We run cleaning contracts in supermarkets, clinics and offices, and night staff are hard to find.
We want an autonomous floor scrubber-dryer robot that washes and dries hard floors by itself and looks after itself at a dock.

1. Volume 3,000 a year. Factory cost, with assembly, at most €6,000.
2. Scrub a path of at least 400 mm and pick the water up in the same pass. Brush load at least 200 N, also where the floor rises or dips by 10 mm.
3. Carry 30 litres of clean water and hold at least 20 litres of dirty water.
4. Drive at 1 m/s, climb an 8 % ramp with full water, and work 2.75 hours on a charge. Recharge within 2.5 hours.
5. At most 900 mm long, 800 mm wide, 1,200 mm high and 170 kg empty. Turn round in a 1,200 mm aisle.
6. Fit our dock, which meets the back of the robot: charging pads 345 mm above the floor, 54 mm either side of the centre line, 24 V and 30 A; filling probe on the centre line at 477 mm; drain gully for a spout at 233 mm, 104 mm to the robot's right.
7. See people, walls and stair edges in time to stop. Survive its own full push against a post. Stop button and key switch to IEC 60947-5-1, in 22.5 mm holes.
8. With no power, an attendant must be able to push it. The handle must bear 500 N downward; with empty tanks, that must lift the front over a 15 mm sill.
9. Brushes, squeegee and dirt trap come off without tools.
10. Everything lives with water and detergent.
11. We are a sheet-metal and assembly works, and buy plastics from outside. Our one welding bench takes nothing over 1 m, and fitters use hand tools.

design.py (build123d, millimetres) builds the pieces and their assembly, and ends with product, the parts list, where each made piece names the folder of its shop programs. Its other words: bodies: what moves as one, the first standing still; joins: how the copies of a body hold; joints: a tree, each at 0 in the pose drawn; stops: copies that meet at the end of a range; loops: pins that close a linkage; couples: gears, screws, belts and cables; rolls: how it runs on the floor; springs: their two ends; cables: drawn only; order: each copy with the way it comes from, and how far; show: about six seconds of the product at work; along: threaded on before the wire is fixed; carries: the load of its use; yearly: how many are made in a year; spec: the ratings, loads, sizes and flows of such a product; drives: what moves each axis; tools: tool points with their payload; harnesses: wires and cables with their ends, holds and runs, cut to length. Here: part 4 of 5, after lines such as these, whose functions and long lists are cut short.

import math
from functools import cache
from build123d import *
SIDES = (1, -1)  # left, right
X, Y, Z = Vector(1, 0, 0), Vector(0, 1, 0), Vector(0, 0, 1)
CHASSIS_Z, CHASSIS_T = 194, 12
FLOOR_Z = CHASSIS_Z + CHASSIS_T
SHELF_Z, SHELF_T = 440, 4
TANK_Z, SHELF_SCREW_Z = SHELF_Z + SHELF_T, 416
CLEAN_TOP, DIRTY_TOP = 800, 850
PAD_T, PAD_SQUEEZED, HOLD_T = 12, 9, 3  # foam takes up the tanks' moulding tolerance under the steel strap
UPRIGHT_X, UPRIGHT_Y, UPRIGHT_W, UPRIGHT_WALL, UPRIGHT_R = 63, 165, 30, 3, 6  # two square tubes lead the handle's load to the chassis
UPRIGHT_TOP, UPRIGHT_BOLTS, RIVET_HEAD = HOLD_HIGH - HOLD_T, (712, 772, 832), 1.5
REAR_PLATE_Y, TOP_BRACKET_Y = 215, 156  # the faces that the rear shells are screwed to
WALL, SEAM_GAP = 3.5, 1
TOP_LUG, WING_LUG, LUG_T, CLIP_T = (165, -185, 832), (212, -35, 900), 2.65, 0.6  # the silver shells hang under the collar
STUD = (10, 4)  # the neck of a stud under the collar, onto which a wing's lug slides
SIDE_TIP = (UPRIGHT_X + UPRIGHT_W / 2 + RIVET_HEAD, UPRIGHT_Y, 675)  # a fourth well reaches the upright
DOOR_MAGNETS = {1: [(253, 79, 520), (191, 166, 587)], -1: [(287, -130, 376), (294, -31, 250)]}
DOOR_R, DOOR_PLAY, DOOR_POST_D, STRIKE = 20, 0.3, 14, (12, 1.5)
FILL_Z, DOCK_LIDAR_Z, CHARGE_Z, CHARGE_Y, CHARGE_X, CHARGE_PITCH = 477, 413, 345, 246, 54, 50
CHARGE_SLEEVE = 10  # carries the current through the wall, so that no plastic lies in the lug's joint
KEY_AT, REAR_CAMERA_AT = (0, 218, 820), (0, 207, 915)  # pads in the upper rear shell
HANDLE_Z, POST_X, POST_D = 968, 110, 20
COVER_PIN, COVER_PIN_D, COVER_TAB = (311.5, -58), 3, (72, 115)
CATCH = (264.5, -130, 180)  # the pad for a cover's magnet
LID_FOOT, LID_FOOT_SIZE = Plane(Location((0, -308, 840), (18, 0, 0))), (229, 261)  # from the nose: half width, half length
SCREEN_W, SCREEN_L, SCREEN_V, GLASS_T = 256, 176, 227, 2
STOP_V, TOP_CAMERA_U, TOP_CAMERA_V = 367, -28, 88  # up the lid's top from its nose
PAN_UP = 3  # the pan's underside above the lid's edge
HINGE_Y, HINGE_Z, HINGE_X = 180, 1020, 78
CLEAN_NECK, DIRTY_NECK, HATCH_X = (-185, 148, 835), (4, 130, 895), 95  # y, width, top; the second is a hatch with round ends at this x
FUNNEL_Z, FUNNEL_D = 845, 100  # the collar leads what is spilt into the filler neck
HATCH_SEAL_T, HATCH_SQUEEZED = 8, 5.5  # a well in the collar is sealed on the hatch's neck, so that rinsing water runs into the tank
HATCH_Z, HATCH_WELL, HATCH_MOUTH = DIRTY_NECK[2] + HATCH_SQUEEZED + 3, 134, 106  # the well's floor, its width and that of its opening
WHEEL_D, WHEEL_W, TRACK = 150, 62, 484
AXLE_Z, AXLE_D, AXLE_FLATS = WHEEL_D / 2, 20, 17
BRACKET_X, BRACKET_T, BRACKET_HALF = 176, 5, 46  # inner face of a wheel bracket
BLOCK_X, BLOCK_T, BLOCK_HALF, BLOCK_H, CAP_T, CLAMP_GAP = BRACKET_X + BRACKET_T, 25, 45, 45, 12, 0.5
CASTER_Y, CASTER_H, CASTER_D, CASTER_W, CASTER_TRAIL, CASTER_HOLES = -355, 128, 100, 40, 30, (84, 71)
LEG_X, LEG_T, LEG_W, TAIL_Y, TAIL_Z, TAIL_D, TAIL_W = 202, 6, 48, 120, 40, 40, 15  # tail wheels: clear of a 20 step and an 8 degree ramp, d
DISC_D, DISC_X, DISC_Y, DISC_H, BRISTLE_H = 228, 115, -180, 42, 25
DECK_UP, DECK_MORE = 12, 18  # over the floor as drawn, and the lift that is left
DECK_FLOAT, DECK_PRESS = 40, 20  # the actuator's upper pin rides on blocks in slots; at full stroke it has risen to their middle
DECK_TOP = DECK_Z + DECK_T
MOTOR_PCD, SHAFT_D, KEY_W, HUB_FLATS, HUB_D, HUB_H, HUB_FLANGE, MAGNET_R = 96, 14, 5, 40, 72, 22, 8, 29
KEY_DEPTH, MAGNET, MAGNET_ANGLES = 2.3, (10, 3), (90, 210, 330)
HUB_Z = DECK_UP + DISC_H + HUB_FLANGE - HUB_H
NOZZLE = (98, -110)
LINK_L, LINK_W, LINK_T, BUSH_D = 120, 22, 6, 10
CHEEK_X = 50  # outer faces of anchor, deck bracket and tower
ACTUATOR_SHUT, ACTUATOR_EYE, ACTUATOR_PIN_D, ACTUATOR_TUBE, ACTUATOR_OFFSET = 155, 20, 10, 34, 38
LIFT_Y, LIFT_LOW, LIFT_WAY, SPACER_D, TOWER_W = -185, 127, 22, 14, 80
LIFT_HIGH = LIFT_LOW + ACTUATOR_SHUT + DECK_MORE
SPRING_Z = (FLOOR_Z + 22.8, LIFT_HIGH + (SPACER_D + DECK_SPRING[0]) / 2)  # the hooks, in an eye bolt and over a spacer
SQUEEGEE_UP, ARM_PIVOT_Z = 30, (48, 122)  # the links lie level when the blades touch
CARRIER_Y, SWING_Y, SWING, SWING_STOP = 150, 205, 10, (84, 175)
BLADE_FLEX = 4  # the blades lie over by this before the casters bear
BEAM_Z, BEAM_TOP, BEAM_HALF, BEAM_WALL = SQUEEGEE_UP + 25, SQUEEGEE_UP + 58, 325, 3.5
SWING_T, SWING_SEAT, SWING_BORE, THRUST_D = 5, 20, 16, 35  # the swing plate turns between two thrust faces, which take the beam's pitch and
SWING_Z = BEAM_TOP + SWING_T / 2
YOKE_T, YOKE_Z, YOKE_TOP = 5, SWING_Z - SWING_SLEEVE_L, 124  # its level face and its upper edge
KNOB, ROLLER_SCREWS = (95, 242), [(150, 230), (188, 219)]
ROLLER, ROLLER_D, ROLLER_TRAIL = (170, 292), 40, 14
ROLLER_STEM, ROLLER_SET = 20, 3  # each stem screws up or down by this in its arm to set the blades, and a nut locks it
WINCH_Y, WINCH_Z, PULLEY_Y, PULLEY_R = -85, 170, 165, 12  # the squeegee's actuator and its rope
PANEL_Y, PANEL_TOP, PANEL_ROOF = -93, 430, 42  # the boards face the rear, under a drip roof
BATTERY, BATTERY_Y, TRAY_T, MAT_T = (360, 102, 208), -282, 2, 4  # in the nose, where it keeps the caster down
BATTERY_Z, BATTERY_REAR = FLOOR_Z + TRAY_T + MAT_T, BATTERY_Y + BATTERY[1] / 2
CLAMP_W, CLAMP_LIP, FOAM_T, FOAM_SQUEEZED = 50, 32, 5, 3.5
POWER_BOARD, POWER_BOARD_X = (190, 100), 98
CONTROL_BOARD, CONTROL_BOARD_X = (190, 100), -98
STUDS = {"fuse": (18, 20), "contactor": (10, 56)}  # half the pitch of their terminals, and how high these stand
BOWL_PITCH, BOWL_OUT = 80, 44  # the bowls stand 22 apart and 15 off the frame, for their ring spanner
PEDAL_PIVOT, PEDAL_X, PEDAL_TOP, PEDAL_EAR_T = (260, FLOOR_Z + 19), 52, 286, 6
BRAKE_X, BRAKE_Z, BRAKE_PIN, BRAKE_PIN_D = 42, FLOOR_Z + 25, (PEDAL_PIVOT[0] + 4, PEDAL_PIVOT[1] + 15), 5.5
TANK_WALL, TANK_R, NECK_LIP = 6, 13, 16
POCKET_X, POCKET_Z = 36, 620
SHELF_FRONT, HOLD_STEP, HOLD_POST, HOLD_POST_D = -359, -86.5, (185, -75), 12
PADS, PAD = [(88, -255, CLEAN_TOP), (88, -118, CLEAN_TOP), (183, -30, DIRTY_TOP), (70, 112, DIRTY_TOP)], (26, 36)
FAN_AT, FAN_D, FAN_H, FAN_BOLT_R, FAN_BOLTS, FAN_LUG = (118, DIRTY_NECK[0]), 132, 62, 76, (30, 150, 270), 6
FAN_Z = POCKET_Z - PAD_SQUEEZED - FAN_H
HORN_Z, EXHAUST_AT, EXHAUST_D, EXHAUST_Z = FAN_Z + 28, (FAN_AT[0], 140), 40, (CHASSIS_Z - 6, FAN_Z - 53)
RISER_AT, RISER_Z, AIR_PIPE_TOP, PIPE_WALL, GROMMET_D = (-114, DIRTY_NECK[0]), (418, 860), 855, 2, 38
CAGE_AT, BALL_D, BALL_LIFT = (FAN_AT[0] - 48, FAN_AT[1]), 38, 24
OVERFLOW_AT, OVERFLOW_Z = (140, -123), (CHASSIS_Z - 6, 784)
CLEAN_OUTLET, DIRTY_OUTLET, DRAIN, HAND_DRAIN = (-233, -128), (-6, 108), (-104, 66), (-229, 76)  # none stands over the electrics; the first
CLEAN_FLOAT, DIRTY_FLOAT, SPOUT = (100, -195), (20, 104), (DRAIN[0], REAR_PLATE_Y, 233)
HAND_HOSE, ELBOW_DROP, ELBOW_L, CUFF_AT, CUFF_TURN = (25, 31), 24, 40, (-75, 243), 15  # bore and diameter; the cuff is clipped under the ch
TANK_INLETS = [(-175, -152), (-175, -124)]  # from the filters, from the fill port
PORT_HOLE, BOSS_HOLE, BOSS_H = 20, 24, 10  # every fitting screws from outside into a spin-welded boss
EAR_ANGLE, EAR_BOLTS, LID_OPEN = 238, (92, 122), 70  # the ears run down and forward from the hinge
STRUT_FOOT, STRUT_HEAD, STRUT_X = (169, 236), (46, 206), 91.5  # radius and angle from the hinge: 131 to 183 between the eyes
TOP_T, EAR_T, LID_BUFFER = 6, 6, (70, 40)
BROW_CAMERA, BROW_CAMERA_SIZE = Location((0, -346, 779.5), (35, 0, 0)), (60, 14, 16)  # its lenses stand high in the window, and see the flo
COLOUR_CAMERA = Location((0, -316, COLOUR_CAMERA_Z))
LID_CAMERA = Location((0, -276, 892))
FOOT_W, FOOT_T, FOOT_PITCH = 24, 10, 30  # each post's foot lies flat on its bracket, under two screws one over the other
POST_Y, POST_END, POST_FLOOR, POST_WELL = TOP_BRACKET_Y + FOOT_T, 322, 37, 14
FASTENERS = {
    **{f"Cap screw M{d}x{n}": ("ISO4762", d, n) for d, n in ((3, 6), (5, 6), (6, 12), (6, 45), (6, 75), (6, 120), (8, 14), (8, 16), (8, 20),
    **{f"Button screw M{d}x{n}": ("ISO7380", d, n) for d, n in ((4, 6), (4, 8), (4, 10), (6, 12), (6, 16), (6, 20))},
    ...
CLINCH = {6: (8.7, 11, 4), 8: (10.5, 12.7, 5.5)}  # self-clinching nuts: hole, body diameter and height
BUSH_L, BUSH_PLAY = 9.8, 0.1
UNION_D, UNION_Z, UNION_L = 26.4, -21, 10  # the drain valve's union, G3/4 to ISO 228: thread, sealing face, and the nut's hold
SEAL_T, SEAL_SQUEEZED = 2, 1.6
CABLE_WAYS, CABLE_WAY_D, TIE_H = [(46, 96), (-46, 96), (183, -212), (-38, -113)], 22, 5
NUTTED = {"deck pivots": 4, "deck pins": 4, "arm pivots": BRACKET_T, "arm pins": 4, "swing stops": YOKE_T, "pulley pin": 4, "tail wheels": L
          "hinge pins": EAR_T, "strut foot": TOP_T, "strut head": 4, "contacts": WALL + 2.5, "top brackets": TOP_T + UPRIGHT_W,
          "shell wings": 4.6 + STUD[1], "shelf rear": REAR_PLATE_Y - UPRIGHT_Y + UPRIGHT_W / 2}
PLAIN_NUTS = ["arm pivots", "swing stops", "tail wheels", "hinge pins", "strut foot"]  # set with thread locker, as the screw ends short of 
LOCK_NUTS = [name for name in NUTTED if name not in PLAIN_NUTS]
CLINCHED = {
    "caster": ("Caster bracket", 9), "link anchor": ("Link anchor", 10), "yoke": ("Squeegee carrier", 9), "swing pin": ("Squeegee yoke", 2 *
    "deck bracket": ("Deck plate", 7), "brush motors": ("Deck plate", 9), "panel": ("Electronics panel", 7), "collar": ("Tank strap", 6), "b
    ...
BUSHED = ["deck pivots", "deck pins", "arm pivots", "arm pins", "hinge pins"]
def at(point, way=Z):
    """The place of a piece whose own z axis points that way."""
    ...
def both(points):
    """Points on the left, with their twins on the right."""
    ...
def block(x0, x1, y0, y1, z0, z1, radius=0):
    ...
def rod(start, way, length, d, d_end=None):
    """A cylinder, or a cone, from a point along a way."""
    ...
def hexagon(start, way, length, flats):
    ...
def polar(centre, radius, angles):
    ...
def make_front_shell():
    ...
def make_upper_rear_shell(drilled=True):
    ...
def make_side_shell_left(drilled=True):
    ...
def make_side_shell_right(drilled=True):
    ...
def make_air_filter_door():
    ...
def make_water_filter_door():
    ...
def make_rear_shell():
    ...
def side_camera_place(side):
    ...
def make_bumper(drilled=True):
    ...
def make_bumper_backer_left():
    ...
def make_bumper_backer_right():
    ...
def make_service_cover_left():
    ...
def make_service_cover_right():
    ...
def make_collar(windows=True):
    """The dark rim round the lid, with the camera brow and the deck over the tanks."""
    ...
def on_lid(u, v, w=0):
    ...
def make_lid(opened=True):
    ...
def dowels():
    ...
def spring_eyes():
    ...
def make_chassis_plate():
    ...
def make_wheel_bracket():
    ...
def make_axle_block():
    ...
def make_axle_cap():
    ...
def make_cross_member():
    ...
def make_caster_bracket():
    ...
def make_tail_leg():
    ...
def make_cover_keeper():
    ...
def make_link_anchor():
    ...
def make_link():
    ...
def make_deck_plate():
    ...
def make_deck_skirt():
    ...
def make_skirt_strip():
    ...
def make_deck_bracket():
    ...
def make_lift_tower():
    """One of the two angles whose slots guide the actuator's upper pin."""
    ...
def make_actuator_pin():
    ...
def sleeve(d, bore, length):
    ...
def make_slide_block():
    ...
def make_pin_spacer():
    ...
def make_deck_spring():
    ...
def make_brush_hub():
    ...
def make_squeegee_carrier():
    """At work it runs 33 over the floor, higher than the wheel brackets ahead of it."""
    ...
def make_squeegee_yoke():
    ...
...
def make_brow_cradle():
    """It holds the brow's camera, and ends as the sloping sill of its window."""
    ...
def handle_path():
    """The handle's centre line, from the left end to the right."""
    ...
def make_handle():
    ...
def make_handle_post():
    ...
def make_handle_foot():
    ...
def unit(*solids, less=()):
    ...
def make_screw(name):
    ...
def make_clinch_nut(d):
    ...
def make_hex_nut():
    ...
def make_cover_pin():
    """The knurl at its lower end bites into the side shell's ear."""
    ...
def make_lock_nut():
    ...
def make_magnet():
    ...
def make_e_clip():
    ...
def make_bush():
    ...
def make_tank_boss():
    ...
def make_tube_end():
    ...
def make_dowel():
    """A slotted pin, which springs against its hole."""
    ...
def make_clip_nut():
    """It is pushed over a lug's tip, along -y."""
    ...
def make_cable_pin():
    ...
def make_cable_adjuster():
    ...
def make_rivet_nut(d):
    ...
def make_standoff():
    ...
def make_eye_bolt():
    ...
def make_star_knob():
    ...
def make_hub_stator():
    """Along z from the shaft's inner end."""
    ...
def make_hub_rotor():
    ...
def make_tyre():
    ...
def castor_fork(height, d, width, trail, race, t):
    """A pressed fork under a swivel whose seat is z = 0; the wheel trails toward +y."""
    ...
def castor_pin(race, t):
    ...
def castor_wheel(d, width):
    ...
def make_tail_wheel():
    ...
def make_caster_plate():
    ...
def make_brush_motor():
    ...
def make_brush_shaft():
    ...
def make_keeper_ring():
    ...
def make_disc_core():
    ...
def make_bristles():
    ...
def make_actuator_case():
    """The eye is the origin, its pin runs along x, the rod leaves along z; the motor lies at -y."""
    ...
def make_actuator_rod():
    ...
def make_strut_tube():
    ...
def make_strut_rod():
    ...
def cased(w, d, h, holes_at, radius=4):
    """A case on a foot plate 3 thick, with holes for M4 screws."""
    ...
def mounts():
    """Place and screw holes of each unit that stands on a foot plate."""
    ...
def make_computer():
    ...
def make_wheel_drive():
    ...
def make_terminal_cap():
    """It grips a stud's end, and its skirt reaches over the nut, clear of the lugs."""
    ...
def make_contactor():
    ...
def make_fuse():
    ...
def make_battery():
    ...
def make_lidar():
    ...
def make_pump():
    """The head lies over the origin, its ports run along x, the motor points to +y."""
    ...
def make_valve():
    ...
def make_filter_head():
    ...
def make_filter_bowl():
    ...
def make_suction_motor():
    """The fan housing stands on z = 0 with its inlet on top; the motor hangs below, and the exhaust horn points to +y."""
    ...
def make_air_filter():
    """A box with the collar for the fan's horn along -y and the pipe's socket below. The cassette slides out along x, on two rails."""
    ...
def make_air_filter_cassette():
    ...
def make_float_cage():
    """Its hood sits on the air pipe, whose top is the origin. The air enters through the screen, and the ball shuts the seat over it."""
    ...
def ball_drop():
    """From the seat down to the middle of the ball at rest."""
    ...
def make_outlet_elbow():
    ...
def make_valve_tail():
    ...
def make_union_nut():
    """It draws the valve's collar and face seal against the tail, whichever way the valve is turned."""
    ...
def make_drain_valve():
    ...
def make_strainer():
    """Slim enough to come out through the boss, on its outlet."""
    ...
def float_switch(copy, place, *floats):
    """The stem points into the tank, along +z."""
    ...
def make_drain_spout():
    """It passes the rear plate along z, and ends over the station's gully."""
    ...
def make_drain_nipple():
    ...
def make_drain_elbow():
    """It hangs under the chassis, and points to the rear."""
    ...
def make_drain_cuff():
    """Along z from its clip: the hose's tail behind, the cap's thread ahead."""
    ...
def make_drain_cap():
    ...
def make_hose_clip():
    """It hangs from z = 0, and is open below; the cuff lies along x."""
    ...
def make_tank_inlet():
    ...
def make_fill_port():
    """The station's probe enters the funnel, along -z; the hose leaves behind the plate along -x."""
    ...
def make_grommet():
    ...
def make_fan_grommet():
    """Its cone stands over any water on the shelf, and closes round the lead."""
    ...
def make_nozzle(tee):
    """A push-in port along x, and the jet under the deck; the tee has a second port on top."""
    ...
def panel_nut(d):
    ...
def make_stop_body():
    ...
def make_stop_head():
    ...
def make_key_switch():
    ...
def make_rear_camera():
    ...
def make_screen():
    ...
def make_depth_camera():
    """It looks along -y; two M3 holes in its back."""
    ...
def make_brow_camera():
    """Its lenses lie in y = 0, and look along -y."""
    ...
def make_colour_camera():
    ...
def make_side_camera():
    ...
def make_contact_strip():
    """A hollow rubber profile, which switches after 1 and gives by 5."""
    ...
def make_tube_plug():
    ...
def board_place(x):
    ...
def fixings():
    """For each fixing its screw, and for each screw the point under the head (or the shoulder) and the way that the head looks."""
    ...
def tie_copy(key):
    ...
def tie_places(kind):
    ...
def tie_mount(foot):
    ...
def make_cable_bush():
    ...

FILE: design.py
# ---------------------------------------------------------------- assembly

def sites(*names):
    return [site for name in names for site in fixings()[name][1]]


def screws(kind):
    return [at(p, way) * make_screw(kind) for p, way in sites(*(name for name, (k, _) in fixings().items() if k == kind))]


def copies(piece, *numbers):
    return [f"{piece}-{n}" for n in numbers or [1]]


def ones(*pieces):
    return [f"{piece}-1" for piece in pieces]


def first(name):
    """A piece's name stands for its first copy."""
    return name if name[0] == "@" or name.rpartition("-")[2].isdigit() else f"{name}-1"


def numbered(piece, family, name):
    """The names of the copies at one fixing, out of a family of fixings."""
    before = len(sites(*family[:family.index(name)]))
    return copies(piece, *range(before + 1, before + len(sites(name)) + 1))


def bolts(*names):
    return [copy for name in names for copy in numbered(fixings()[name][0], [n for n, (k, _) in fixings().items() if k == fixings()[name][0]], name)]


def nuts(*names):
    return [copy for name in names for copy in (numbered("Hex nut", PLAIN_NUTS, name) if name in PLAIN_NUTS else numbered("Lock nut", LOCK_NUTS, name))]


def nut_places(names):
    return [at(p - way * NUTTED[name], -way) for name in names for p, way in sites(name)]


@cache
def clinch_nuts():
    """For each copy the piece that holds it, its seat and the way it looks."""
    found = {}
    for name, (host, grip) in CLINCHED.items():
        piece = "Deck clinch nut" if host == "Deck plate" else f"Clinch nut M{FASTENERS[fixings()[name][0]][1]}"
        for p, way in sites(name):
            found[f"{piece}-{1 + sum(copy.startswith(piece) for copy in found)}"] = host.format("left" if p.X > 0 else "right"), p - way * grip, -way
    return found


def clinch_places(piece):
    return [at(p, way) for copy, (_, p, way) in clinch_nuts().items() if copy.startswith(piece)]


def clinched_in(*hosts):
    return [copy for copy, (host, *_) in clinch_nuts().items() if host in hosts]


def bushes(name):
    return numbered("Flanged bush", BUSHED, name)


def pointing(a, b):
    """The place of a piece at a, with its z axis toward b and its pins across the robot."""
    return Location(Plane(a, X, Vector(b) - Vector(a)))


def terminal(name, side):
    """The foot of a stud on the fuse or the contactor."""
    y, z = STUDS[name]
    return (mounts()[name][0] * Pos(0, side * y, z)).position


def door_magnet_places():
    return [at((side * x, y, z), X * side) for side in SIDES for x, y, z in DOOR_MAGNETS[side]]


def link_places():
    ends = zip(sites("deck pivots", "arm pivots"), sites("deck pins", "arm pins"))
    return [Location(Plane(a + way * (1 + BUSH_PLAY), b - a, way)) for (a, way), (b, _) in ends]


if __name__ == "__main__":
    halves = [Rot(0, 0, 0), Rot(0, 0, 180)]
    discs = [Pos(side * DISC_X, DISC_Y) for side in SIDES]
    skirts = [Pos(0, DISC_Y) * turn * Pos(0, -DISC_Y) for turn in halves]
    rollers = [Pos(x, y, BEAM_TOP - ROLLER_SET) for x, y in both([ROLLER])]
    axle = lambda x: Location(Plane((x, 0, AXLE_Z), Y, X))
    mount = lambda name: mounts()[name][0]
    caster, roller_h = Pos(0, CASTER_Y, CASTER_H), BEAM_TOP - ROLLER_SET - SQUEEGEE_UP - BLADE_FLEX
    lift, winch = pointing((0, LIFT_Y, LIFT_HIGH), (0, LIFT_Y, LIFT_LOW)), Location(Plane((0, WINCH_Y, WINCH_Z), Z, Y))
    strut_foot, strut_head = ((STRUT_X, *from_hinge(*end)) for end in (STRUT_FOOT, STRUT_HEAD))
    mouth, hatch = (Pos(0, DIRTY_NECK[0], z) for z in (DIRTY_NECK[2], HATCH_Z))
    clamps, uprights, towers = ([Pos(0, y) * turn * Pos(0, -y) for turn in halves] for y in (BATTERY_Y, UPRIGHT_Y, LIFT_Y))
    under_tank = lambda p: Pos(*p, TANK_Z - BOSS_H)
    over_tank, cuff = at((*DIRTY_FLOAT, DIRTY_TOP + BOSS_H), -Z), Pos(*CUFF_AT, CHASSIS_Z) * Rot(0, 0, CUFF_TURN)

    def each(places, piece):
        return [place * piece for place in places]

    assembly = Compound(children=[
        make_chassis_plate(),  # Chassis plate-1
        *each([Pos(Vector(p) - Z * (BRACKET_T + 1)) for p in dowels()], make_dowel()),  # Dowel
        *each(halves, make_wheel_bracket()),  # Wheel bracket
        *each(halves, make_axle_block()),  # Axle block
        *each(halves, make_axle_cap()),  # Axle cap
        make_cross_member(),  # Cross member-1
        *each([h * axle(BLOCK_X + 1) for h in halves], make_hub_stator()),  # Hub motor stator
        *each([h * axle((TRACK - WHEEL_W) / 2) for h in halves], make_hub_rotor()),  # Hub motor rotor
        *each([h * axle((TRACK - WHEEL_W) / 2) for h in halves], make_tyre()),  # Tyre
        make_caster_bracket(),  # Caster bracket-1
        caster * make_caster_plate(),  # Caster plate-1
        caster * castor_fork(CASTER_H, CASTER_D, CASTER_W, CASTER_TRAIL, 64, 3),  # Caster fork-1
        caster * at((0, CASTER_TRAIL, CASTER_D / 2 - CASTER_H), X) * castor_wheel(CASTER_D, CASTER_W),  # Caster wheel-1
        *each([Pos(0, TAIL_Y) * turn * Pos(0, -TAIL_Y) for turn in halves], make_tail_leg()),  # Tail leg
        *each([at(p + way * 0.5, way) for p, way in sites("tail wheels")], make_tail_wheel()),  # Tail wheel
        make_link_anchor(),  # Link anchor-1
        *each(link_places(), make_link()),  # Link
        *each([at(p + way * BUSH_PLAY, way) for p, way in sites(*BUSHED)], make_bush()),  # Flanged bush
        make_deck_plate(),  # Deck plate-1
        make_deck_bracket(),  # Deck bracket-1
        *each(skirts, make_deck_skirt()),  # Deck skirt
        *each(skirts, make_skirt_strip()),  # Skirt strip
        *each([d * Pos(Z * DECK_TOP) for d in discs], make_brush_motor()),  # Brush motor
        *each([d * Pos(Z * DECK_TOP) for d in discs], make_brush_shaft()),  # Brush motor shaft
        *each([d * Pos(Z * HUB_Z) for d in discs], make_brush_hub()),  # Brush hub
        *each([d * Pos(p) for d in discs for p in polar((0, 0, DECK_UP + DISC_H), MAGNET_R, MAGNET_ANGLES)], make_magnet()),  # Hub magnet
        *each([d * Pos(Z * (DECK_UP + BRISTLE_H)) for d in discs], make_disc_core()),  # Disc brush core
        *each([d * Pos(Z * (DECK_UP + DISC_H - 1.5)) for d in discs], make_keeper_ring()),  # Disc brush ring
        *each([d * Pos(Z * DECK_UP) for d in discs], make_bristles()),  # Disc brush bristles
        Pos(*NOZZLE, DECK_TOP) * Rot(0, 0, 180) * make_nozzle(True),  # Water nozzle-1
        Pos(-NOZZLE[0], NOZZLE[1], DECK_TOP) * make_nozzle(False),  # End nozzle-1
        *each(towers, make_lift_tower()),  # Lift tower
        *each([lift, winch], make_actuator_case()),  # Actuator case
        *each([lift * Pos(Z * (LIFT_HIGH - LIFT_LOW - ACTUATOR_SHUT)), winch], make_actuator_rod()),  # Actuator rod
        *each([at((0, LIFT_Y, z), -X) for z in (LIFT_LOW, LIFT_HIGH)], make_actuator_pin()),  # Actuator pin
        *each([at((side * (ACTUATOR_EYE / 2 + 0.2), LIFT_Y, z), X * side) for z in (LIFT_LOW, LIFT_HIGH) for side in SIDES], make_pin_spacer()),  # Pin spacer
        *each([at((side * (CHEEK_X - 4.3), LIFT_Y, LIFT_HIGH), X * side) for side in SIDES], make_slide_block()),  # Slide block
        *each([at((side * (CHEEK_X + 0.2), LIFT_Y, z), X * side) for z in (LIFT_LOW, LIFT_HIGH) for side in SIDES], make_e_clip()),  # E clip
        *each([Pos(x, y, SPRING_Z[0]) * Rot(0, 0, 90) for x, y, _ in spring_eyes()], make_deck_spring()),  # Deck spring
        Pos(0, WINCH_Y, WINCH_Z - ACTUATOR_EYE / 2) * make_actuator_seat(),  # Actuator seat-1
        make_actuator_strap(),  # Actuator strap-1
        make_pulley_bracket(),  # Pulley bracket-1
        at((-4.85, PULLEY_Y, WINCH_Z - PULLEY_R), X) * make_rope_pulley(),  # Rope pulley-1
        make_squeegee_carrier(),  # Squeegee carrier-1
        make_squeegee_yoke(),  # Squeegee yoke-1
        *each([Pos(0, PULLEY_Y + PULLEY_R, YOKE_Z), *(Pos(p) * Rot(0, 0, 90) for p in spring_eyes())], make_eye_bolt()),  # Eye bolt
        at((0, PULLEY_Y + PULLEY_R, YOKE_Z - YOKE_T), -Z) * make_hex_nut(),  # Eye bolt nut-1
        make_swing_plate(),  # Swing plate-1
        *each([at((0, SWING_Y, SWING_Z + side * BUSH_PLAY), Z * side) for side in SIDES], make_swing_bush()),  # Swing bush
        *each([at((0, SWING_Y, SWING_Z), Z * side) for side in SIDES], make_swing_sleeve()),  # Swing sleeve
        make_squeegee_beam(),  # Squeegee beam-1
        make_front_blade(),  # Front blade-1
        make_rear_blade(),  # Rear blade-1
        make_front_strap(),  # Front strap-1
        make_rear_strap(),  # Rear strap-1
        *each([Pos(x, y, BEAM_TOP + SWING_T) for x, y in both([KNOB])], make_star_knob()),  # Star knob
        make_roller_arm_left(),  # Roller arm left-1
        make_roller_arm_right(),  # Roller arm right-1
        *each(rollers, unit(*castor_pin(30, 1.5), rod((0, 0, 0), Z, ROLLER_STEM, 8), less=[hexagon((0, 0, ROLLER_STEM), -Z, 4, 4)])),  # Squeegee caster stem
        *each(rollers, castor_fork(roller_h, ROLLER_D, 18, ROLLER_TRAIL, 30, 1.5)),  # Squeegee caster fork
        *each([r * at((0, ROLLER_TRAIL, ROLLER_D / 2 - roller_h), X) for r in rollers], castor_wheel(ROLLER_D, 18)),  # Squeegee caster wheel
        *each([r * Pos(Z * (ROLLER_SET + 5)) for r in rollers], unit(hexagon((0, 0, 0), Z, 6.8, 13), less=[rod((0, 0, 0), Z, 7, 8)])),  # Stem nut
        make_frame_side_left(),  # Frame side left-1
        make_frame_side_right(),  # Frame side right-1
        make_electronics_panel(),  # Electronics panel-1
        make_rear_plate(),  # Rear plate-1
        *each(uprights, make_upright()),  # Upright
        *each([u * at((UPRIGHT_X, UPRIGHT_Y, z), way) for u in uprights for z, way in ((FLOOR_Z, -Z), (UPRIGHT_TOP, Z))], make_tube_end()),  # Tube end
        *each([u * at(Vector(SIDE_TIP) - X * RIVET_HEAD, X) for u in uprights], make_rivet_nut(6)),  # Upright rivet nut
        *each([at(p - way * (3 + SHELF_T), -way) for p, way in sites("shelf rear")], make_upright_spacer()),  # Upright spacer
        make_battery_tray(),  # Battery tray-1
        make_battery_mat(),  # Battery mat-1
        Pos(0, BATTERY_Y, BATTERY_Z) * make_battery(),  # Battery-1
        *each([c * Pos((BATTERY[0] - CLAMP_LIP) / 2, BATTERY_Y, BATTERY_Z + BATTERY[2] + FOAM_SQUEEZED - FOAM_T) for c in clamps], make_battery_pad()),  # Battery pad
        *each(clamps, make_battery_clamp()),  # Battery clamp
        *each([at((p.X, PANEL_Y, p.Z), way) for p, way in sites("standoffs")], make_standoff()),  # Standoff
        board_place(POWER_BOARD_X) * make_power_board(),  # Power board-1
        board_place(CONTROL_BOARD_X) * make_control_board(),  # Control board-1
        mount("computer") * make_computer(),  # Computer-1
        mount("wheel drive") * make_wheel_drive(),  # Wheel drive-1
        mount("contactor") * make_contactor(),  # Contactor-1
        mount("fuse") * make_fuse(),  # Main fuse-1
        *each([Pos(terminal(name, side)) for name in STUDS for side in SIDES], make_terminal_cap()),  # Terminal cap
        mount("speaker") * unit(cased(54, 26, 54, mounts()["speaker"][1]), less=[rod((0, -13, 29), Y, 6, 44, 16)]),  # Speaker-1
        mount("lidar") * make_lidar(),  # Lidar-1
        mount("dock lidar") * unit(cased(112, 26, 40, mounts()["dock lidar"][1])),  # Docking lidar-1
        at((0, REAR_PLATE_Y, FILL_Z), Y) * make_fill_port(),  # Fill port-1
        at((0, REAR_PLATE_Y - 3, FILL_Z), -Y) * panel_nut(PORT_HOLE),  # Fill port nut-1
        make_pedal_ear_left(),  # Pedal ear left-1
        make_pedal_ear_right(),  # Pedal ear right-1
        make_pedal(),  # Pedal-1
        *each([at((side * PEDAL_X, *BRAKE_PIN), X * -side) for side in SIDES], make_cable_pin()),  # Cable pin
        *each([at(p, -Y) for p in both([(BRAKE_X, REAR_PLATE_Y - 3, BRAKE_Z)])], make_cable_adjuster()),  # Cable adjuster
        *each([at(p - way * 3, -way) for p, way in sites("pedal")], sleeve(12, 6.4, 1.6)),  # Friction washer
        *each([at(p - way * under_head, -way) for name, under_head in (("hubs", 0), ("winch eye", 0), ("shell wings", 3 + STUD[1])) for p, way in sites(name)], sleeve(18, 6.4, 1.6)),  # Large washer
        *each([mount("feed pump"), mount("recycle pump")], make_pump()),  # Water pump
        mount("valve") * make_valve(),  # Water valve-1
        mount("filter") * make_filter_head(),  # Filter head-1
        *each([mount("filter") * at((side * BOWL_PITCH / 2, 14, BOWL_OUT), Y) for side in SIDES], make_filter_bowl()),  # Filter bowl
        make_tank_shelf(),  # Tank shelf-1
        make_clean_tank(),  # Clean tank-1
        make_recovery_tank(),  # Recovery tank-1
        make_tank_strap(),  # Tank strap-1
        *each([Pos(*p, TANK_Z) for p in both([HOLD_POST])], make_strap_post()),  # Strap post
        *each([Pos(x, y, z + (PAD_SQUEEZED - PAD_T) / 2) for x, y, z in both(PADS)], make_tank_pad()),  # Tank pad
        *each([at(p, way) for p, way in bosses(False) + bosses(True)], make_tank_boss()),  # Tank boss
        *each([at(p + way * (BOSS_H + SEAL_SQUEEZED - SEAL_T), way) for p, way in bosses(False) + bosses(True)], sleeve(28, PORT_HOLE, SEAL_T)),  # Sealing washer
        *each([under_tank(CLEAN_OUTLET) * Rot(0, 0, -90), under_tank(DIRTY_OUTLET) * Rot(0, 0, 180)], make_outlet_elbow()),  # Tank outlet
        *each([Pos(*p, TANK_Z + TANK_WALL) for p in (CLEAN_OUTLET, DIRTY_OUTLET)], make_strainer()),  # Strainer
        under_tank(DRAIN) * make_valve_tail(),  # Valve tail-1
        under_tank(DRAIN) * make_drain_valve(),  # Drain valve-1
        under_tank(DRAIN) * make_union_nut(),  # Union nut-1
        *each([Pos(*p, CLEAN_TOP) for p in TANK_INLETS], make_tank_inlet()),  # Tank inlet
        under_tank(CLEAN_FLOAT) * float_switch("Level switch-1", under_tank(CLEAN_FLOAT), 47, 338),  # Level switch-1
        over_tank * float_switch("Float switch-1", over_tank, 55),  # Float switch-1
        at(Vector(SPOUT) - Y * 3, Y) * make_drain_spout(),  # Drain spout-1
        at(SPOUT, Y) * panel_nut(PORT_HOLE),  # Bulkhead nut-1
        at((*HAND_DRAIN, TANK_Z), -Z) * make_drain_nipple(),  # Drain nipple-1
        Pos(*HAND_DRAIN, CHASSIS_Z) * make_drain_elbow(),  # Drain elbow-1
        Pos(*HAND_DRAIN, FLOOR_Z) * panel_nut(HAND_HOSE[0] + 1),  # Drain elbow nut-1
        cuff * make_hose_clip(),  # Hose clip-1
        cuff * at((0, 0, -ELBOW_DROP), X) * make_drain_cuff(),  # Drain cuff-1
        cuff * at((0, 0, -ELBOW_DROP), X) * make_drain_cap(),  # Drain cap-1
        *each([Pos(*RISER_AT, TANK_Z), Pos(*FAN_AT, POCKET_Z), Pos(*OVERFLOW_AT, TANK_Z)], make_grommet()),  # Pipe grommet
        Pos(*RISER_AT, RISER_Z[0]) * make_riser_pipe(),  # Riser pipe-1
        Pos(*OVERFLOW_AT, OVERFLOW_Z[0]) * make_overflow_pipe(),  # Overflow pipe-1
        Pos(*FAN_AT, POCKET_Z - 2) * make_air_pipe(),  # Air pipe-1
        Pos(*FAN_AT, AIR_PIPE_TOP) * make_float_cage(),  # Float cage-1
        Pos(*CAGE_AT, AIR_PIPE_TOP - ball_drop()) * unit(Solid.make_sphere(BALL_D / 2)),  # Float ball-1
        Pos(*FAN_AT, FAN_Z + FAN_H) * make_fan_gasket(),  # Fan gasket-1
        Pos(*FAN_AT, FAN_Z) * make_suction_motor(),  # Suction motor-1
        Pos(*FAN_AT, TANK_Z) * make_fan_grommet(),  # Fan grommet-1
        *each([Pos(p) for p in fan_bolts(TANK_Z)], make_fan_spacer()),  # Fan spacer
        Pos(*EXHAUST_AT, HORN_Z) * make_air_filter(),  # Air filter-1
        Pos(*EXHAUST_AT, HORN_Z) * make_air_filter_cassette(),  # Air filter cassette-1
        Pos(*EXHAUST_AT, EXHAUST_Z[0]) * make_exhaust_pipe(),  # Exhaust pipe-1
        Pos(0, CLEAN_NECK[0], FUNNEL_Z) * make_detergent_box(),  # Detergent box-1
        mouth * Pos(X * -HATCH_X) * make_debris_basket(),  # Debris basket-1
        mouth * Pos(Z * (HATCH_SQUEEZED - HATCH_SEAL_T)) * make_hatch_gasket(),  # Hatch gasket-1
        hatch * Pos(Z * (FOAM_SQUEEZED - FOAM_T)) * make_cover_gasket(),  # Cover gasket-1
        hatch * Pos(Z * FOAM_SQUEEZED) * make_tank_cover(),  # Tank cover-1
        make_top_bracket_left(),  # Top bracket left-1
        make_top_bracket_right(),  # Top bracket right-1
        *each([at(p, Y) for p in both([(POST_X, TOP_BRACKET_Y, HANDLE_Z - FOOT_PITCH / 2)])], make_handle_foot()),  # Handle foot
        make_handle(),  # Handle-1
        *each([at(p, Y) for p in both([(POST_X, POST_Y, HANDLE_Z)])], make_handle_post()),  # Handle post
        *each([at(handle_path() @ t, handle_path() % t * (2 * t - 1)) for t in (0, 1)], make_tube_plug()),  # Tube plug
        make_brow_bracket(),  # Brow bracket-1
        make_brow_cradle(),  # Brow cradle-1
        BROW_CAMERA * make_brow_camera(),  # Brow camera-1
        LID_CAMERA * make_depth_camera(),  # Depth camera-1
        COLOUR_CAMERA * make_colour_camera(),  # Colour camera-1
        make_front_shell(),  # Front shell-1
        make_upper_rear_shell(),  # Upper rear shell-1
        *each([Pos(p) for p in both([TOP_LUG])], make_clip_nut()),  # Clip nut
        *each([at(p - way * 3, -way) for p, way in sites("shell wings")], sleeve(STUD[0], 6.4, STUD[1])),  # Stud sleeve
        make_side_shell_left(),  # Side shell left-1
        make_side_shell_right(),  # Side shell right-1
        make_air_filter_door(),  # Air filter door-1
        make_water_filter_door(),  # Water filter door-1
        *each(door_magnet_places(), make_magnet()),  # Door magnet
        *each(door_magnet_places(), unit(rod((0, 0, 0), -Z, STRIKE[1], STRIKE[0]))),  # Door strike
        make_rear_shell(),  # Rear shell-1
        *each([at(p, Y) for p in both([(CHARGE_X, CHARGE_Y, CHARGE_Z)])], make_charge_contact()),  # Charge contact
        *each([at(p, -Y) for p in both([(CHARGE_X - CHARGE_PITCH / 2, CHARGE_Y, CHARGE_Z)])], sleeve(CHARGE_SLEEVE, 6.4, WALL + 0.5)),  # Contact sleeve
        at(KEY_AT, Y) * make_key_switch(),  # Key switch-1
        at(REAR_CAMERA_AT, Y) * make_rear_camera(),  # Rear camera-1
        *each([at(Vector(KEY_AT) - Y * 3, -Y), at(Vector(REAR_CAMERA_AT) - Y * 3, -Y), on_lid(0, STOP_V, -WALL - 5)], panel_nut(22)),  # Panel nut
        make_collar(),  # Collar-1
        make_bumper_backer_left(),  # Bumper backer left-1
        make_bumper_backer_right(),  # Bumper backer right-1
        make_bumper(),  # Bumper-1
        make_contact_strip(),  # Contact strip-1
        *each([side_camera_place(side) for side in SIDES], make_side_camera()),  # Side camera
        make_service_cover_left(),  # Service cover left-1
        make_service_cover_right(),  # Service cover right-1
        *each([at(p, -X * side) for p, side in zip(both([CATCH]), SIDES)], make_magnet()),  # Cover magnet
        *each([Pos(0, CATCH[1]) * turn * Pos(0, -CATCH[1]) for turn in halves], make_cover_keeper()),  # Cover keeper
        *each([Pos(x, y, COVER_TAB[0] - 6) for x, y in both([COVER_PIN])], make_cover_pin()),  # Cover pin
        *each([Location(Plane((x, HINGE_Y, HINGE_Z), Y.rotate(Axis.X, EAR_ANGLE), X)) for x in (HINGE_X - EAR_T, -HINGE_X)], make_hinge_ear()),  # Hinge ear
        pointing(strut_head, strut_foot) * make_strut_tube(),  # Gas spring tube-1
        pointing(strut_foot, strut_head) * make_strut_rod(),  # Gas spring rod-1
        make_lid(),  # Lid-1

        make_lid_pan(),  # Lid pan-1
        *each([at(LID_FOOT.from_local_coords((*p, PAN_UP)), LID_FOOT.z_dir) for p in both([LID_BUFFER])], unit(rod((0, 0, 0), -Z, 9, 16, 13.4))),  # Lid buffer
        make_lid_arm_left(),  # Lid arm left-1
        make_lid_arm_right(),  # Lid arm right-1
        make_lid_camera_bracket(),  # Lid camera bracket-1
        on_lid(0, SCREEN_V) * make_screen(),  # Touchscreen-1
        on_lid(TOP_CAMERA_U, TOP_CAMERA_V, -WALL) * unit(block(-16, 16, -16, 16, -12, 0, 2), rod((0, 0, 0), Z, 3, 13)),  # Top camera-1
        on_lid(0, STOP_V) * make_stop_body(),  # Stop button body-1
        on_lid(0, STOP_V) * make_stop_head(),  # Stop button head-1
        *each([Pos(*p, FLOOR_Z) for p in CABLE_WAYS], make_cable_bush()),  # Cable bush
        *each(tie_places("Tie mount"), tie_mount(block(-10, 10, -10, 10, 0, 1.8, 2))),  # Tie mount
        *each(tie_places("Tank tie mount"), tie_mount(rod((0, 0, 0), Z, 1.8, 20))),  # Tank tie mount
        *each(clinch_places("Clinch nut M6"), make_clinch_nut(6)),  # Clinch nut M6
        *each(clinch_places("Clinch nut M8"), make_clinch_nut(8)),  # Clinch nut M8
        *each(clinch_places("Deck clinch nut"), make_clinch_nut(6)),  # Deck clinch nut
        *each(nut_places(LOCK_NUTS), make_lock_nut()),  # Lock nut
        *each(nut_places(PLAIN_NUTS), make_hex_nut()),  # Hex nut
        *screws("Cap screw M3x6"),  # Cap screw M3x6
        *screws("Cap screw M5x6"),  # Cap screw M5x6
        *screws("Cap screw M6x12"),  # Cap screw M6x12
        *screws("Cap screw M6x45"),  # Cap screw M6x45
        *screws("Cap screw M6x75"),  # Cap screw M6x75
        *screws("Cap screw M6x120"),  # Cap screw M6x120
        *screws("Cap screw M8x14"),  # Cap screw M8x14
        *screws("Cap screw M8x16"),  # Cap screw M8x16
        *screws("Cap screw M8x20"),  # Cap screw M8x20
        *screws("Cap screw M8x25"),  # Cap screw M8x25
        *screws("Cap screw M8x60"),  # Cap screw M8x60
        *screws("Button screw M4x6"),  # Button screw M4x6
        *screws("Button screw M4x8"),  # Button screw M4x8
        *screws("Button screw M4x10"),  # Button screw M4x10
        *screws("Button screw M6x12"),  # Button screw M6x12
        *screws("Button screw M6x16"),  # Button screw M6x16
        *screws("Button screw M6x20"),  # Button screw M6x20
        *screws("Flange screw M6x12"),  # Flange screw M6x12
        *screws("Flange screw M6x16"),  # Flange screw M6x16
        *screws("Tapping screw"),  # Tapping screw
        *screws("Shoulder screw 8x10"),  # Shoulder screw 8x10
        *screws("Shoulder screw 8x16"),  # Shoulder screw 8x16
    ])


# ---------------------------------------------------------------- the product

def made(material, finish, *names):
    return {name: {"folder": name.lower().replace(" ", "_"), "material": material, "finish": finish} for name in names}


def bought(name, grams, finish="black plastic", material="ABS", *threads):
    return {"bought": name, "grams": grams, "finish": finish, "material": material, **({"threads": list(threads)} if threads else {})}


def thread(male, d, pitch, start, end):
    start, end = ((0, 0, p) if isinstance(p, (int, float)) else p for p in (start, end))
    return {"male": male, "d": d, "pitch": pitch, "from": start, "to": end}


HUB_MOTOR = "brushless hub servo motor 24 V 150 W, 10 N m, with Hall sensors, 1024-line encoder, spring brake with cable release and monitor switch, and 150 x 62 polyurethane tyre"
CASTER = "swivel castor, top plate 104 x 92, 100 x 40 polyurethane, 150 kg"
SMALL_CASTER = "stem castor M8x20 with hexagon socket, 40 x 18 polyurethane, stainless"
GEARMOTOR = "geared DC motor 24 V 150 W, 11:1, 270 rpm, keyed 14 mm shaft, sealed"
DISC = "9 inch disc brush with hexagon socket and steel keeper ring"
ACTUATOR = "electric linear actuator 24 V, 500 N, 10 mm/s, stroke 50, self-locking, with end switches"
STRUT = "gas spring with eyes 6/15, stroke 60, length 186, 150 N"
STOP = "emergency stop button 22 mm, low 40 mm head on a yellow ring, twist release, 2 NC"
FILTER = "twin water filter housing with cartridges of 100 and 50 microns, 8 mm push-in ports"
AIR_FILTER = "filter box 100 x 76 x 112 with a slide-in HEPA cassette that clicks home, push-on collar 38 and socket 40"
DRAIN_ELBOW = "bulkhead elbow M26 with nut, and tails with clips for hose of 25 mm bore"
DRAIN_CUFF = "drain cuff with screw cap and seal, and a tail with clip for hose of 25 mm bore"
DRAIN_VALVE = "motorised ball valve DN15 24 V 5 W, spring return, captive G3/4 union nut with face seal, 20 mm push-in, Superseal socket"
SHUT_OFF = "ball float shut-off with mesh screen and hood, for 32 mm pipe"
FILL_PORT = "bulkhead docking coupler with check valve and nut"
IN_BOSS = thread(True, PORT_HOLE, 1.5, 0, BOSS_H + TANK_WALL)
DARK, SILVER = "#3c3e41 plastic", "#c6c9c6 paint"

PIECES = {
    **made("mild steel S235", "black paint", "Chassis plate", "Wheel bracket", "Cross member", "Caster bracket", "Tail leg", "Link anchor", "Deck bracket", "Lift tower", "Squeegee carrier",
           "Squeegee yoke", "Swing plate", "Roller arm left", "Roller arm right", "Pulley bracket", "Actuator strap", "Frame side left", "Frame side right", "Electronics panel",
           "Rear plate", "Battery tray", "Battery clamp", "Pedal ear left", "Pedal ear right", "Pedal", "Tank shelf", "Top bracket left", "Top bracket right",
           "Lid arm left", "Lid arm right", "Lid camera bracket", "Brow bracket", "Upright", "Tank strap"),
    **made("mild steel S235", "#a9adb0 paint", "Brow cradle"),
    **made("structural steel S355", "black paint", "Hinge ear", "Bumper backer left", "Bumper backer right"),
    **made("mild steel S235", "zinc steel", "Axle cap", "Link", "Cover keeper"),
    **made("spring steel", "zinc steel", "Deck spring"),
    **made("mild steel S235", "#3c3e41 paint", "Handle", "Handle post", "Handle foot"),
    **made("stainless steel 304", "stainless steel", "Deck plate", "Debris basket"),
    **made("stainless steel 304", "black paint", "Skirt strip", "Front strap", "Rear strap"),
    **made("stainless steel 303", "stainless steel", "Actuator seat", "Swing sleeve"),
    **made("brass C360", "brass", "Actuator pin"),
    **made("aluminium 6061-T6", "aluminium", "Axle block", "Brush hub", "Fan spacer", "Upright spacer", "Strap post"),
    **made("aluminium A380", "black paint", "Squeegee beam"),
    **made("acetal (POM)", "white plastic", "Pin spacer", "Slide block", "Rope pulley", "Swing bush"),
    **made("rubber NR", "#c8142d rubber", "Front blade", "Rear blade"),
    **made("rubber EPDM", "black rubber", "Deck skirt", "Battery mat"),
    **made("foam", "black foam", "Fan gasket", "Hatch gasket", "Cover gasket", "Battery pad", "Tank pad"),
    **made("copper", "nickel", "Charge contact"),
    **made("HDPE", "#d8dcdc plastic", "Clean tank"),
    **made("HDPE", "#6a6f75 plastic", "Recovery tank"),
    **made("PVC", "grey plastic", "Riser pipe", "Air pipe", "Overflow pipe", "Exhaust pipe"),
    **made("PP", "#2f6fb5 plastic", "Detergent box"),
    **made("ABS", "#2f6fb5 plastic", "Tank cover"),
    **made("PC-ABS", SILVER, "Front shell", "Upper rear shell"),
    **made("ABS", DARK, "Side shell left", "Side shell right", "Rear shell", "Bumper", "Service cover left", "Service cover right", "Air filter door", "Water filter door", "Lid pan"),
    **made("ABS", "#55585b plastic", "Collar"),
    **made("PC-ABS", DARK, "Lid"),
    **made("FR4", "green", "Power board", "Control board"),
    "Hub motor stator": bought(HUB_MOTOR, 2400, "steel", "steel"),
    "Hub motor rotor": bought(HUB_MOTOR, 1750, "aluminium", "aluminium"),
    "Tyre": bought(HUB_MOTOR, 350, "#2c2c2e rubber", "polyurethane"),
    "Caster plate": bought(CASTER, 300, "zinc steel", "zinc steel"),
    "Caster fork": bought(CASTER, 380, "zinc steel", "zinc steel"),
    "Caster wheel": bought(CASTER, 260, "#2c2c2e rubber", "polyurethane"),
    "Tail wheel": bought("nylon wheel 40 x 15, plain bore 8, 80 kg", 20, "black plastic", "PA6"),
    "Squeegee caster stem": bought(SMALL_CASTER, 25, "stainless steel", "stainless steel", thread(True, 8, 1.25, 0, ROLLER_STEM)),
    "Squeegee caster fork": bought(SMALL_CASTER, 45, "stainless steel", "stainless steel"),
    "Squeegee caster wheel": bought(SMALL_CASTER, 22, "grey plastic", "polyurethane"),
    "Brush motor": bought(GEARMOTOR, 3700, "black paint", "steel"),
    "Brush motor shaft": bought(GEARMOTOR, 200, "steel", "stainless steel", thread(False, 6, 1, HUB_Z + 0.5 - DECK_TOP, HUB_Z + 14.5 - DECK_TOP)),
    "Disc brush core": bought(DISC, 420, "black plastic", "PP"),
    "Disc brush ring": bought(DISC, 23, "zinc steel", "steel"),
    "Disc brush bristles": bought(DISC, 130, "#1c1c26 plastic", "nylon bristles"),
    "Actuator case": bought(ACTUATOR, 680, "aluminium", "aluminium"),
    "Actuator rod": bought(ACTUATOR, 210, "chrome", "stainless steel"),
    "Gas spring tube": bought(STRUT, 53, "black paint", "steel"),
    "Gas spring rod": bought(STRUT, 27, "chrome", "steel"),
    "Battery": bought("LiFePO4 battery 24 V 60 Ah in a steel case, with BMS protection, thermistor, SB50 socket, XT90 charge port for 30 A and fused 10 A outlet", 16000, "#27435f paint", "steel"),
    "Computer": bought("fanless navigation computer 9-36 V 35 W with CAN, Ethernet, USB, Wi-Fi and 4G radio", 1500, "aluminium", "aluminium"),
    "Wheel drive": bought("two-channel hub servo drive 24 V, 15 A rated and 30 A peak a channel, CAN, torque-off input, brake outputs", 420, "black paint", "aluminium"),
    "Contactor": bought("sealed DC contactor 100 A, coil 24 V 3 W", 190),
    "Main fuse": bought("MIDI fuse 50 A 32 V in a holder with M6 studs", 60),
    "Speaker": bought("boxed speaker 4 ohm 5 W", 90),
    "Lidar": bought("2D lidar 25 m, 270 degrees, 24 V 4 W, Ethernet, on its mounting plate", 330, "#1b1b1d plastic", "aluminium"),
    "Docking lidar": bought("line lidar module 5 V 1 W, USB", 70, "#1b1b1d plastic"),
    "Depth camera": bought("stereo depth camera 90 x 25 x 25, USB 5 V 2 W", 72, "#2a2b2d paint", "aluminium", *(thread(False, 3, 0.5, (x, 12.5, 0), (x, 6.5, 0)) for x in (-22.5, 22.5))),
    "Brow camera": bought("stereo depth camera 60 x 16 x 14, field 74 x 50 degrees, with USB lead, 5 V 2 W", 30, "#2a2b2d paint", "aluminium",
                          *(thread(False, 3, 0.5, (x, BROW_CAMERA_SIZE[1], 0), (x, BROW_CAMERA_SIZE[1] - 6, 0)) for x in (-22.5, 22.5))),
    "Colour camera": bought("colour camera module with M12 lens, USB 5 V 1 W", 25, "black plastic", "aluminium", *(thread(False, 3, 0.5, (x, 0, 0), (x, -6, 0)) for x in (-12, 12))),
    "Side camera": bought("sealed depth camera with slanted window, USB 5 V 2 W", 80, "#8f9396 plastic"),
    "Rear camera": bought("panel camera M22, USB-C socket, 5 V 1 W", 30, "black plastic", "ABS", thread(True, 22, 1.5, 0, -18)),
    "Top camera": bought("colour camera module 32 x 32, USB 5 V 1 W", 15),
    "Touchscreen": bought("10.1 inch touch display with cover glass and USB hub, USB-C 5 W", 520, "#55565a plastic", "glass"),
    "Stop button body": bought(STOP, 48, "#e8c81e plastic", "PA6", thread(True, 22, 1.5, 0, -14)),
    "Stop button head": bought(STOP, 14, "#e23a26 plastic", "PA6"),
    "Key switch": bought("key switch 22 mm, two positions, 1 NO, 24 V 10 A, with Superseal socket", 55, "chrome", "zinc", thread(True, 22, 1.5, 0, -14)),
    "Panel nut": bought("panel nut M22x1.5", 3, "black plastic", "PA6", thread(False, 22, 1.5, 0, 5)),
    "Contact strip": bought("self-adhesive rubber safety edge 17 x 8, normally open with 8k2 end resistor, 24 V", 75, "#3c3e41 rubber", "rubber EPDM"),
    "Suction motor": bought("two-stage bypass suction fan 24 V 280 W, 16 kPa, with three lugs", 2300, "zinc steel", "steel"),
    "Air filter": bought(AIR_FILTER, 115, "white plastic", "PP"),
    "Air filter cassette": bought(AIR_FILTER, 45, "#2f6fb5 plastic", "PP"),
    "Float cage": bought(SHUT_OFF, 45, "white plastic", "PP"),
    "Float ball": bought(SHUT_OFF, 12, "white plastic", "PP"),
    "Water pump": bought("diaphragm water pump 24 V 20 W, 2 l/min, 8 mm push-in ports, Superseal socket", 560),
    "Water valve": bought("solenoid water valve 24 V 5 W, normally closed, 8 mm push-in ports, Superseal socket", 130),
    "Filter head": bought(FILTER, 260, "black plastic", "PP"),
    "Filter bowl": bought(FILTER, 160, "#2f6fb5 plastic", "PP"),
    "Drain valve": bought(DRAIN_VALVE, 370, "grey plastic", "PP"),
    "Union nut": bought(DRAIN_VALVE, 6, "grey plastic", "PP", thread(False, UNION_D, 1.814, UNION_Z + UNION_L, UNION_Z - 3)),
    "Valve tail": bought("reducing nipple M20 to G3/4, flat face", 12, "grey plastic", "PP", IN_BOSS, thread(True, UNION_D, 1.814, UNION_Z + UNION_L + 2, UNION_Z)),
    "Drain nipple": bought("spin-weld tank nipple with clip, for hose of 25 mm bore", 7, "white plastic", "HDPE"),
    "Drain elbow": bought(DRAIN_ELBOW, 22, "white plastic", "PP", thread(True, HAND_HOSE[0] + 1, 1.5, 0, 20)),
    "Drain elbow nut": bought(DRAIN_ELBOW, 2, "white plastic", "PP", thread(False, HAND_HOSE[0] + 1, 1.5, 0, 5)),
    "Drain cuff": bought(DRAIN_CUFF, 14, "grey plastic", "PP", thread(True, HAND_HOSE[0] + 1, 1.5, 12, 24)),
    "Drain cap": bought(DRAIN_CUFF, 7, "grey plastic", "PP", thread(False, HAND_HOSE[0] + 1, 1.5, 14, 24)),
    "Hose clip": bought("snap-in pipe clip 31, nylon", 5, "black plastic", "PA6"),
    "Fill port": bought(FILL_PORT, 35, "grey plastic", "acetal", thread(True, PORT_HOLE, 1.5, 0, -22)),
    "Fill port nut": bought(FILL_PORT, 4, "grey plastic", "acetal", thread(False, PORT_HOLE, 1.5, 0, 5)),
    "Tank outlet": bought("swivel elbow M20, push-in for 8 mm hose", 14, "white plastic", "PP", IN_BOSS, thread(False, 12, 1.5, BOSS_H + TANK_WALL, BOSS_H + TANK_WALL - 12)),
    "Strainer": bought("stainless mesh finger strainer 18 x 110, M12", 45, "stainless steel", "stainless steel", thread(True, 12, 1.5, 0, -10)),
    "Tank inlet": bought("spin-weld tank connector 16, push-in for 8 mm hose", 5, "white plastic", "HDPE"),
    "Water nozzle": bought("push-in tee M6 for 8 mm hose, with jet", 14, "stainless steel", "stainless steel", thread(True, 6, 1, 0, -5)),
    "End nozzle": bought("push-in elbow M6 for 8 mm hose, with jet", 12, "stainless steel", "stainless steel", thread(True, 6, 1, 0, -5)),
    "Float switch": bought("float switch M20, reed contact 24 V, Superseal socket", 24, "white plastic", "PP", IN_BOSS),
    "Level switch": bought("two-level float switch M20, stem 350, reed contacts 24 V, Superseal socket", 45, "white plastic", "PP", IN_BOSS),
    "Drain spout": bought("bulkhead spout M20, push-in for 20 mm hose", 14, "grey plastic", "PP", thread(True, PORT_HOLE, 1.5, 0, 16)),
    "Bulkhead nut": bought("bulkhead nut M20x1.5", 2, "white plastic", "PP", thread(False, PORT_HOLE, 1.5, 0, 5)),
    "Sealing washer": bought("flat rubber washer 28 x 20 x 2, EPDM", 0.7, "black rubber", "rubber EPDM"),
    "Pipe grommet": bought("pipe-to-tank grommet 32 in 38", 8, "black rubber", "rubber EPDM"),
    "Fan grommet": bought("conical sealing grommet IP67 for a 22 mm hole and a 5 to 7 mm cable", 3, "black rubber", "rubber EPDM"),
    "Terminal cap": bought("push-on insulating cap for an M6 terminal stud", 1.3, "#c8142d rubber", "rubber EPDM"),
    "Tank boss": bought("spin-weld tank boss M20x1.5", 5, "white plastic", "HDPE", thread(False, PORT_HOLE, 1.5, BOSS_H, -TANK_WALL)),
    "Tube end": bought("weld-in threaded end M8 for square tube 30 x 3", 65, "steel", "mild steel S235", thread(False, 8, 1.25, 0, -16)),
    "Upright rivet nut": bought("rivet nut M6, flat head, grip 1 to 3.5", 4, "zinc steel", "zinc steel", thread(False, 6, 1, RIVET_HEAD, -13)),
    "Clip nut": bought("U clip nut M6 with barrel, for panels 2 to 3", 3.5, "zinc steel", "spring steel", thread(False, 6, 1, 0, -5 - CLIP_T)),
    "Dowel": bought("slotted spring pin 10 x 16, ISO 8752", 6, "steel", "steel"),
    "Cable pin": bought("self-clinching pin 5 x 13, grooved for a cable's eye", 2, "stainless steel", "stainless steel"),
    "Cable adjuster": bought("Bowden cable adjuster M6 with lock nut", 8, "nickel", "brass", thread(True, 6, 1, 0, -14)),
    "Standoff": bought("hexagon standoff M3 x 10, male-female, brass", 2, "brass", "brass", thread(True, 3, 0.5, 0, -6), thread(False, 3, 0.5, 10, 3)),
    "Eye bolt": bought("eye bolt M6 x 10, stainless", 14, "stainless steel", "stainless steel", thread(True, 6, 1, 0, -10)),
    "Star knob": bought("star knob 40, M8x16 stud, DIN 6336", 29, "black plastic", "PA6", thread(True, 8, 1.25, 0, -16)),
    "Tube plug": bought("ribbed plug for tube 32 x 2", 4, DARK, "LDPE"),
    "Flanged bush": bought("self-lubricating polymer bush with flange, bore 8, seat 10, 9.8 long", 0.55, "dark grey plastic", "filled pa6 with solid lubricant"),
    "Contact sleeve": bought("brass spacer 10 x 6.4 x 4, nickel-plated", 1.6, "nickel", "brass"),
    "Stud sleeve": bought("aluminium spacer 10 x 6.4 x 4", 0.5, "aluminium", "aluminium"),
    "Large washer": bought("large washer M6, ISO 7093, stainless", 2.8, "stainless steel", "stainless steel"),
    "Cable bush": bought("push-in cable bush for a 22 mm hole, nylon", 2, "black plastic", "PA6"),
    "Tie mount": bought("self-adhesive cable tie mount 20 x 20", 1.5, "black plastic", "PA6"),
    "Tank tie mount": bought("spin-weld cable tie mount 20, polyethylene", 0.7, "white plastic", "HDPE"),
    "Friction washer": {"bought": "NYLON M6"},
    "Hub magnet": {"bought": "MAGNET 10x3"},
    "Cover magnet": {"bought": "MAGNET 10x3"},
    "Door magnet": {"bought": "MAGNET 10x3"},
    "Door strike": bought("self-adhesive steel disc 12 x 1.5, for magnets", 1.3, "zinc steel", "steel"),
    "E clip": {"bought": "DIN6799 8"},
    "Cover pin": bought("hinge pin 3 x 55, knurled at one end, stainless", 3, "stainless steel", "stainless steel"),
    "Lock nut": {"bought": "ISO7040 M6"},
    "Hex nut": {"bought": "ISO4032 M6"},
    "Eye bolt nut": {"bought": "ISO4032 M6"},
    "Clinch nut M6": {"bought": "CLINCH M6"},
    "Clinch nut M8": bought("self-clinching nut M8, knurled collar", 3.5, "zinc steel", "zinc steel", thread(False, 8, 1.25, CLINCH[8][2], -0.9)),
    "Deck clinch nut": bought("self-clinching nut M6, knurled collar, hardened for stainless sheet", 2.3, "stainless steel", "stainless steel", thread(False, 6, 1, CLINCH[6][2], -0.9)),
    "Lid buffer": {"bought": "FOOT 16x9"},
    "Stem nut": {"bought": "ISO4032 M8"},
    **{name: {"bought": f"{kind} {'' if kind == 'TAPPING' else 'M'}{d}x{length}"} for name, (kind, d, length) in FASTENERS.items() if kind in ("ISO4762", "ISO7380", "TAPPING")},
    **{f"Flange screw M6x{n}": bought(f"flanged button head screw M6 x {n}, ISO 7380-2, with locking patch", 1.8 + 0.18 * n, "blackened steel", "steel", thread(True, 6, 1, 0, -n)) for n in (12, 16)},
    **{f"Shoulder screw 8x{n}": bought(f"shoulder screw 8 x {n}, M6, ISO 7379, stainless", 7 + 0.4 * n, "stainless steel", "stainless steel", thread(True, 6, 1, 0, -11)) for n in (10, 16)},
}


def link_body(number):
    ends = ("deck pivots", "deck pins") if number <= 4 else ("arm pivots", "arm pins")
    return [f"Link-{number}", *(bushes(end)[(number - 1) % 4] for end in ends)]


HANDS = ((1, "left", 1), (2, "right", -1))
FILTER_DOORS = ((1, "Air filter door", "left", 1), (2, "Water filter door", "right", -1))
LINKS = [f"{what} link {where}" for what in ("deck", "squeegee") for where in ("lower left", "upper left", "lower right", "upper right")]
BODIES = {
    "frame": ["Chassis plate-1"],
    **{f"{hand} wheel": [f"Hub motor rotor-{n}", f"Tyre-{n}"] for n, hand, _ in HANDS},
    "caster fork": ["Caster fork-1"], "caster wheel": ["Caster wheel-1"], **{f"{hand} tail wheel": [f"Tail wheel-{n}"] for n, hand, _ in HANDS},
    **{name: link_body(n) for n, name in enumerate(LINKS, 1)},
    "deck": [*ones("Deck plate", "Deck bracket", "Actuator pin", "Water nozzle", "End nozzle"), *(c for p in ("E clip", "Deck skirt", "Skirt strip", "Brush motor", "Pin spacer") for c in copies(p, 1, 2)),
             *bolts("deck pins", "deck bracket", "brush motors", "skirt left", "skirt right"), *nuts("deck pins"), *clinched_in("Deck plate")],
    **{f"{hand} disc": [*(f"{p}-{n}" for p in ("Brush motor shaft", "Brush hub", "Disc brush core", "Disc brush ring", "Disc brush bristles", "Large washer")),
                        *copies("Hub magnet", 3 * n - 2, 3 * n - 1, 3 * n), bolts("hubs")[n - 1]] for n, hand, _ in HANDS},
    "lift pin": ["Actuator pin-2", *copies("Slide block", 1, 2), *copies("Pin spacer", 3, 4), *copies("E clip", 3, 4)], "float ball": ["Float ball-1"],
    "deck actuator": ["Actuator case-1"], "deck rod": ["Actuator rod-1"], "squeegee rod": ["Actuator rod-2"],
    "carrier": [*ones("Squeegee carrier", "Squeegee yoke", "Eye bolt", "Eye bolt nut"), *bolts("arm pins", "yoke", "swing pin", "swing stops"), *nuts("arm pins", "swing stops"),
                *copies("Swing sleeve", 1, 2), *clinched_in("Squeegee carrier", "Squeegee yoke")],
    "squeegee": [*ones("Swing plate", "Squeegee beam", "Front blade", "Rear blade", "Front strap", "Rear strap", "Roller arm left", "Roller arm right"), *copies("Swing bush", 1, 2),
                 *(c for p in ("Star knob", "Squeegee caster stem", "Stem nut") for c in copies(p, 1, 2)), *bolts("front strap", "rear strap", "roller arms")],
    **{f"{hand} roller {part}": [f"Squeegee caster {part}-{n}"] for n, hand, _ in HANDS for part in ("fork", "wheel")},
    "lid": [*ones("Lid", "Lid pan", "Lid arm left", "Lid arm right", "Lid camera bracket", "Touchscreen", "Top camera", "Stop button body"), "Depth camera-1", "Panel nut-3", tie_copy("lid"),
            *bushes("hinge pins"), *bolts("lid camera", "lid camera bracket", "lid arms", "lid stops", "lid pan", "strut head"), *nuts("strut head"),
            *clinched_in("Lid arm left", "Lid arm right"), *copies("Lid buffer", 1, 2)],
    "stop button": ["Stop button head-1"], "strut tube": ["Gas spring tube-1"], "strut rod": ["Gas spring rod-1"],
    "pedal": ["Pedal-1", *copies("Cable pin", 1, 2)],
    **{f"{hand} cover": [f"Service cover {hand}-1", f"Cover magnet-{n}"] for n, hand, _ in HANDS},
    **{piece.lower(): [f"{piece}-1", *copies("Door magnet", 2 * n - 1, 2 * n)] for n, piece, *_ in FILTER_DOORS}, "cassette": ["Air filter cassette-1"],
}


def joint(name, on, moves, point, axis, span=None, kind="hinge", **more):
    return {"name": name, "type": kind, "on": on, "moves": moves, "at": tuple(point), "axis": tuple(axis), **({"range": span} if span else {}), **more}


def link_angle(rise):
    return math.degrees(math.asin(rise / LINK_L))


ARM_SWING = link_angle(SQUEEGEE_UP)
LINK_ROOTS, LINK_TIPS = ([p for p, _ in sites(*names)] for names in (("deck pivots", "arm pivots"), ("deck pins", "arm pins")))
STRUT_ENDS = [Vector(STRUT_X, *from_hinge(*end)) for end in (STRUT_FOOT, STRUT_HEAD)]
JOINTS = [
    *(joint(f"{hand} wheel", "frame", f"{hand} wheel", (side * TRACK / 2, 0, AXLE_Z), X) for _, hand, side in HANDS),
    joint("caster swivel", "frame", "caster fork", (0, CASTER_Y, CASTER_H - 8), Z),
    joint("caster wheel", "caster fork", "caster wheel", (0, CASTER_Y + CASTER_TRAIL, CASTER_D / 2), X),
    *(joint(f"{hand} tail wheel", "frame", f"{hand} tail wheel", (side * (LEG_X + 8), TAIL_Y, TAIL_Z), X) for _, hand, side in HANDS),
    *(joint(name, "frame", name, p, X) for name, p in zip(LINKS, LINK_ROOTS)),
    joint("deck level", LINKS[0], "deck", LINK_TIPS[0], X),
    joint("deck float", "frame", "lift pin", (0, LIFT_Y, LIFT_HIGH), Z, [0, DECK_FLOAT], "slide", after={"deck lift": DECK_MORE - DECK_FLOAT}),
    joint("deck actuator eye", "lift pin", "deck actuator", (0, LIFT_Y, LIFT_HIGH), X),
    joint("deck lift", "deck actuator", "deck rod", (0, LIFT_Y, LIFT_LOW + 60), Z, [-DECK_UP - DECK_PRESS, DECK_MORE], "slide"),
    *(joint(f"{hand} disc", "deck", f"{hand} disc", (side * DISC_X, DISC_Y, DECK_TOP), Z) for _, hand, side in HANDS),
    joint("squeegee lift", "frame", "squeegee rod", (0, WINCH_Y + 100, WINCH_Z), -Y, [-SQUEEGEE_UP - BLADE_FLEX, 0], "slide"),
    joint("carrier level", LINKS[4], "carrier", LINK_TIPS[4], X),
    joint("squeegee swing", "carrier", "squeegee", (0, SWING_Y, BEAM_TOP + 3), Z, [-SWING, SWING]),
    *(joint(f"{hand} roller swivel", "squeegee", f"{hand} roller fork", (side * ROLLER[0], ROLLER[1], BEAM_TOP - ROLLER_SET - 4), Z) for _, hand, side in HANDS),
    *(joint(f"{hand} roller", f"{hand} roller fork", f"{hand} roller wheel", (side * ROLLER[0], ROLLER[1] + ROLLER_TRAIL, SQUEEGEE_UP + BLADE_FLEX + ROLLER_D / 2), X) for _, hand, side in HANDS),
    joint("lid", "frame", "lid", (0, HINGE_Y, HINGE_Z), -X, [0, LID_OPEN], holds_by=["Gas spring tube-1", "Gas spring rod-1"]),
    joint("strut foot", "frame", "strut rod", STRUT_ENDS[0], X),
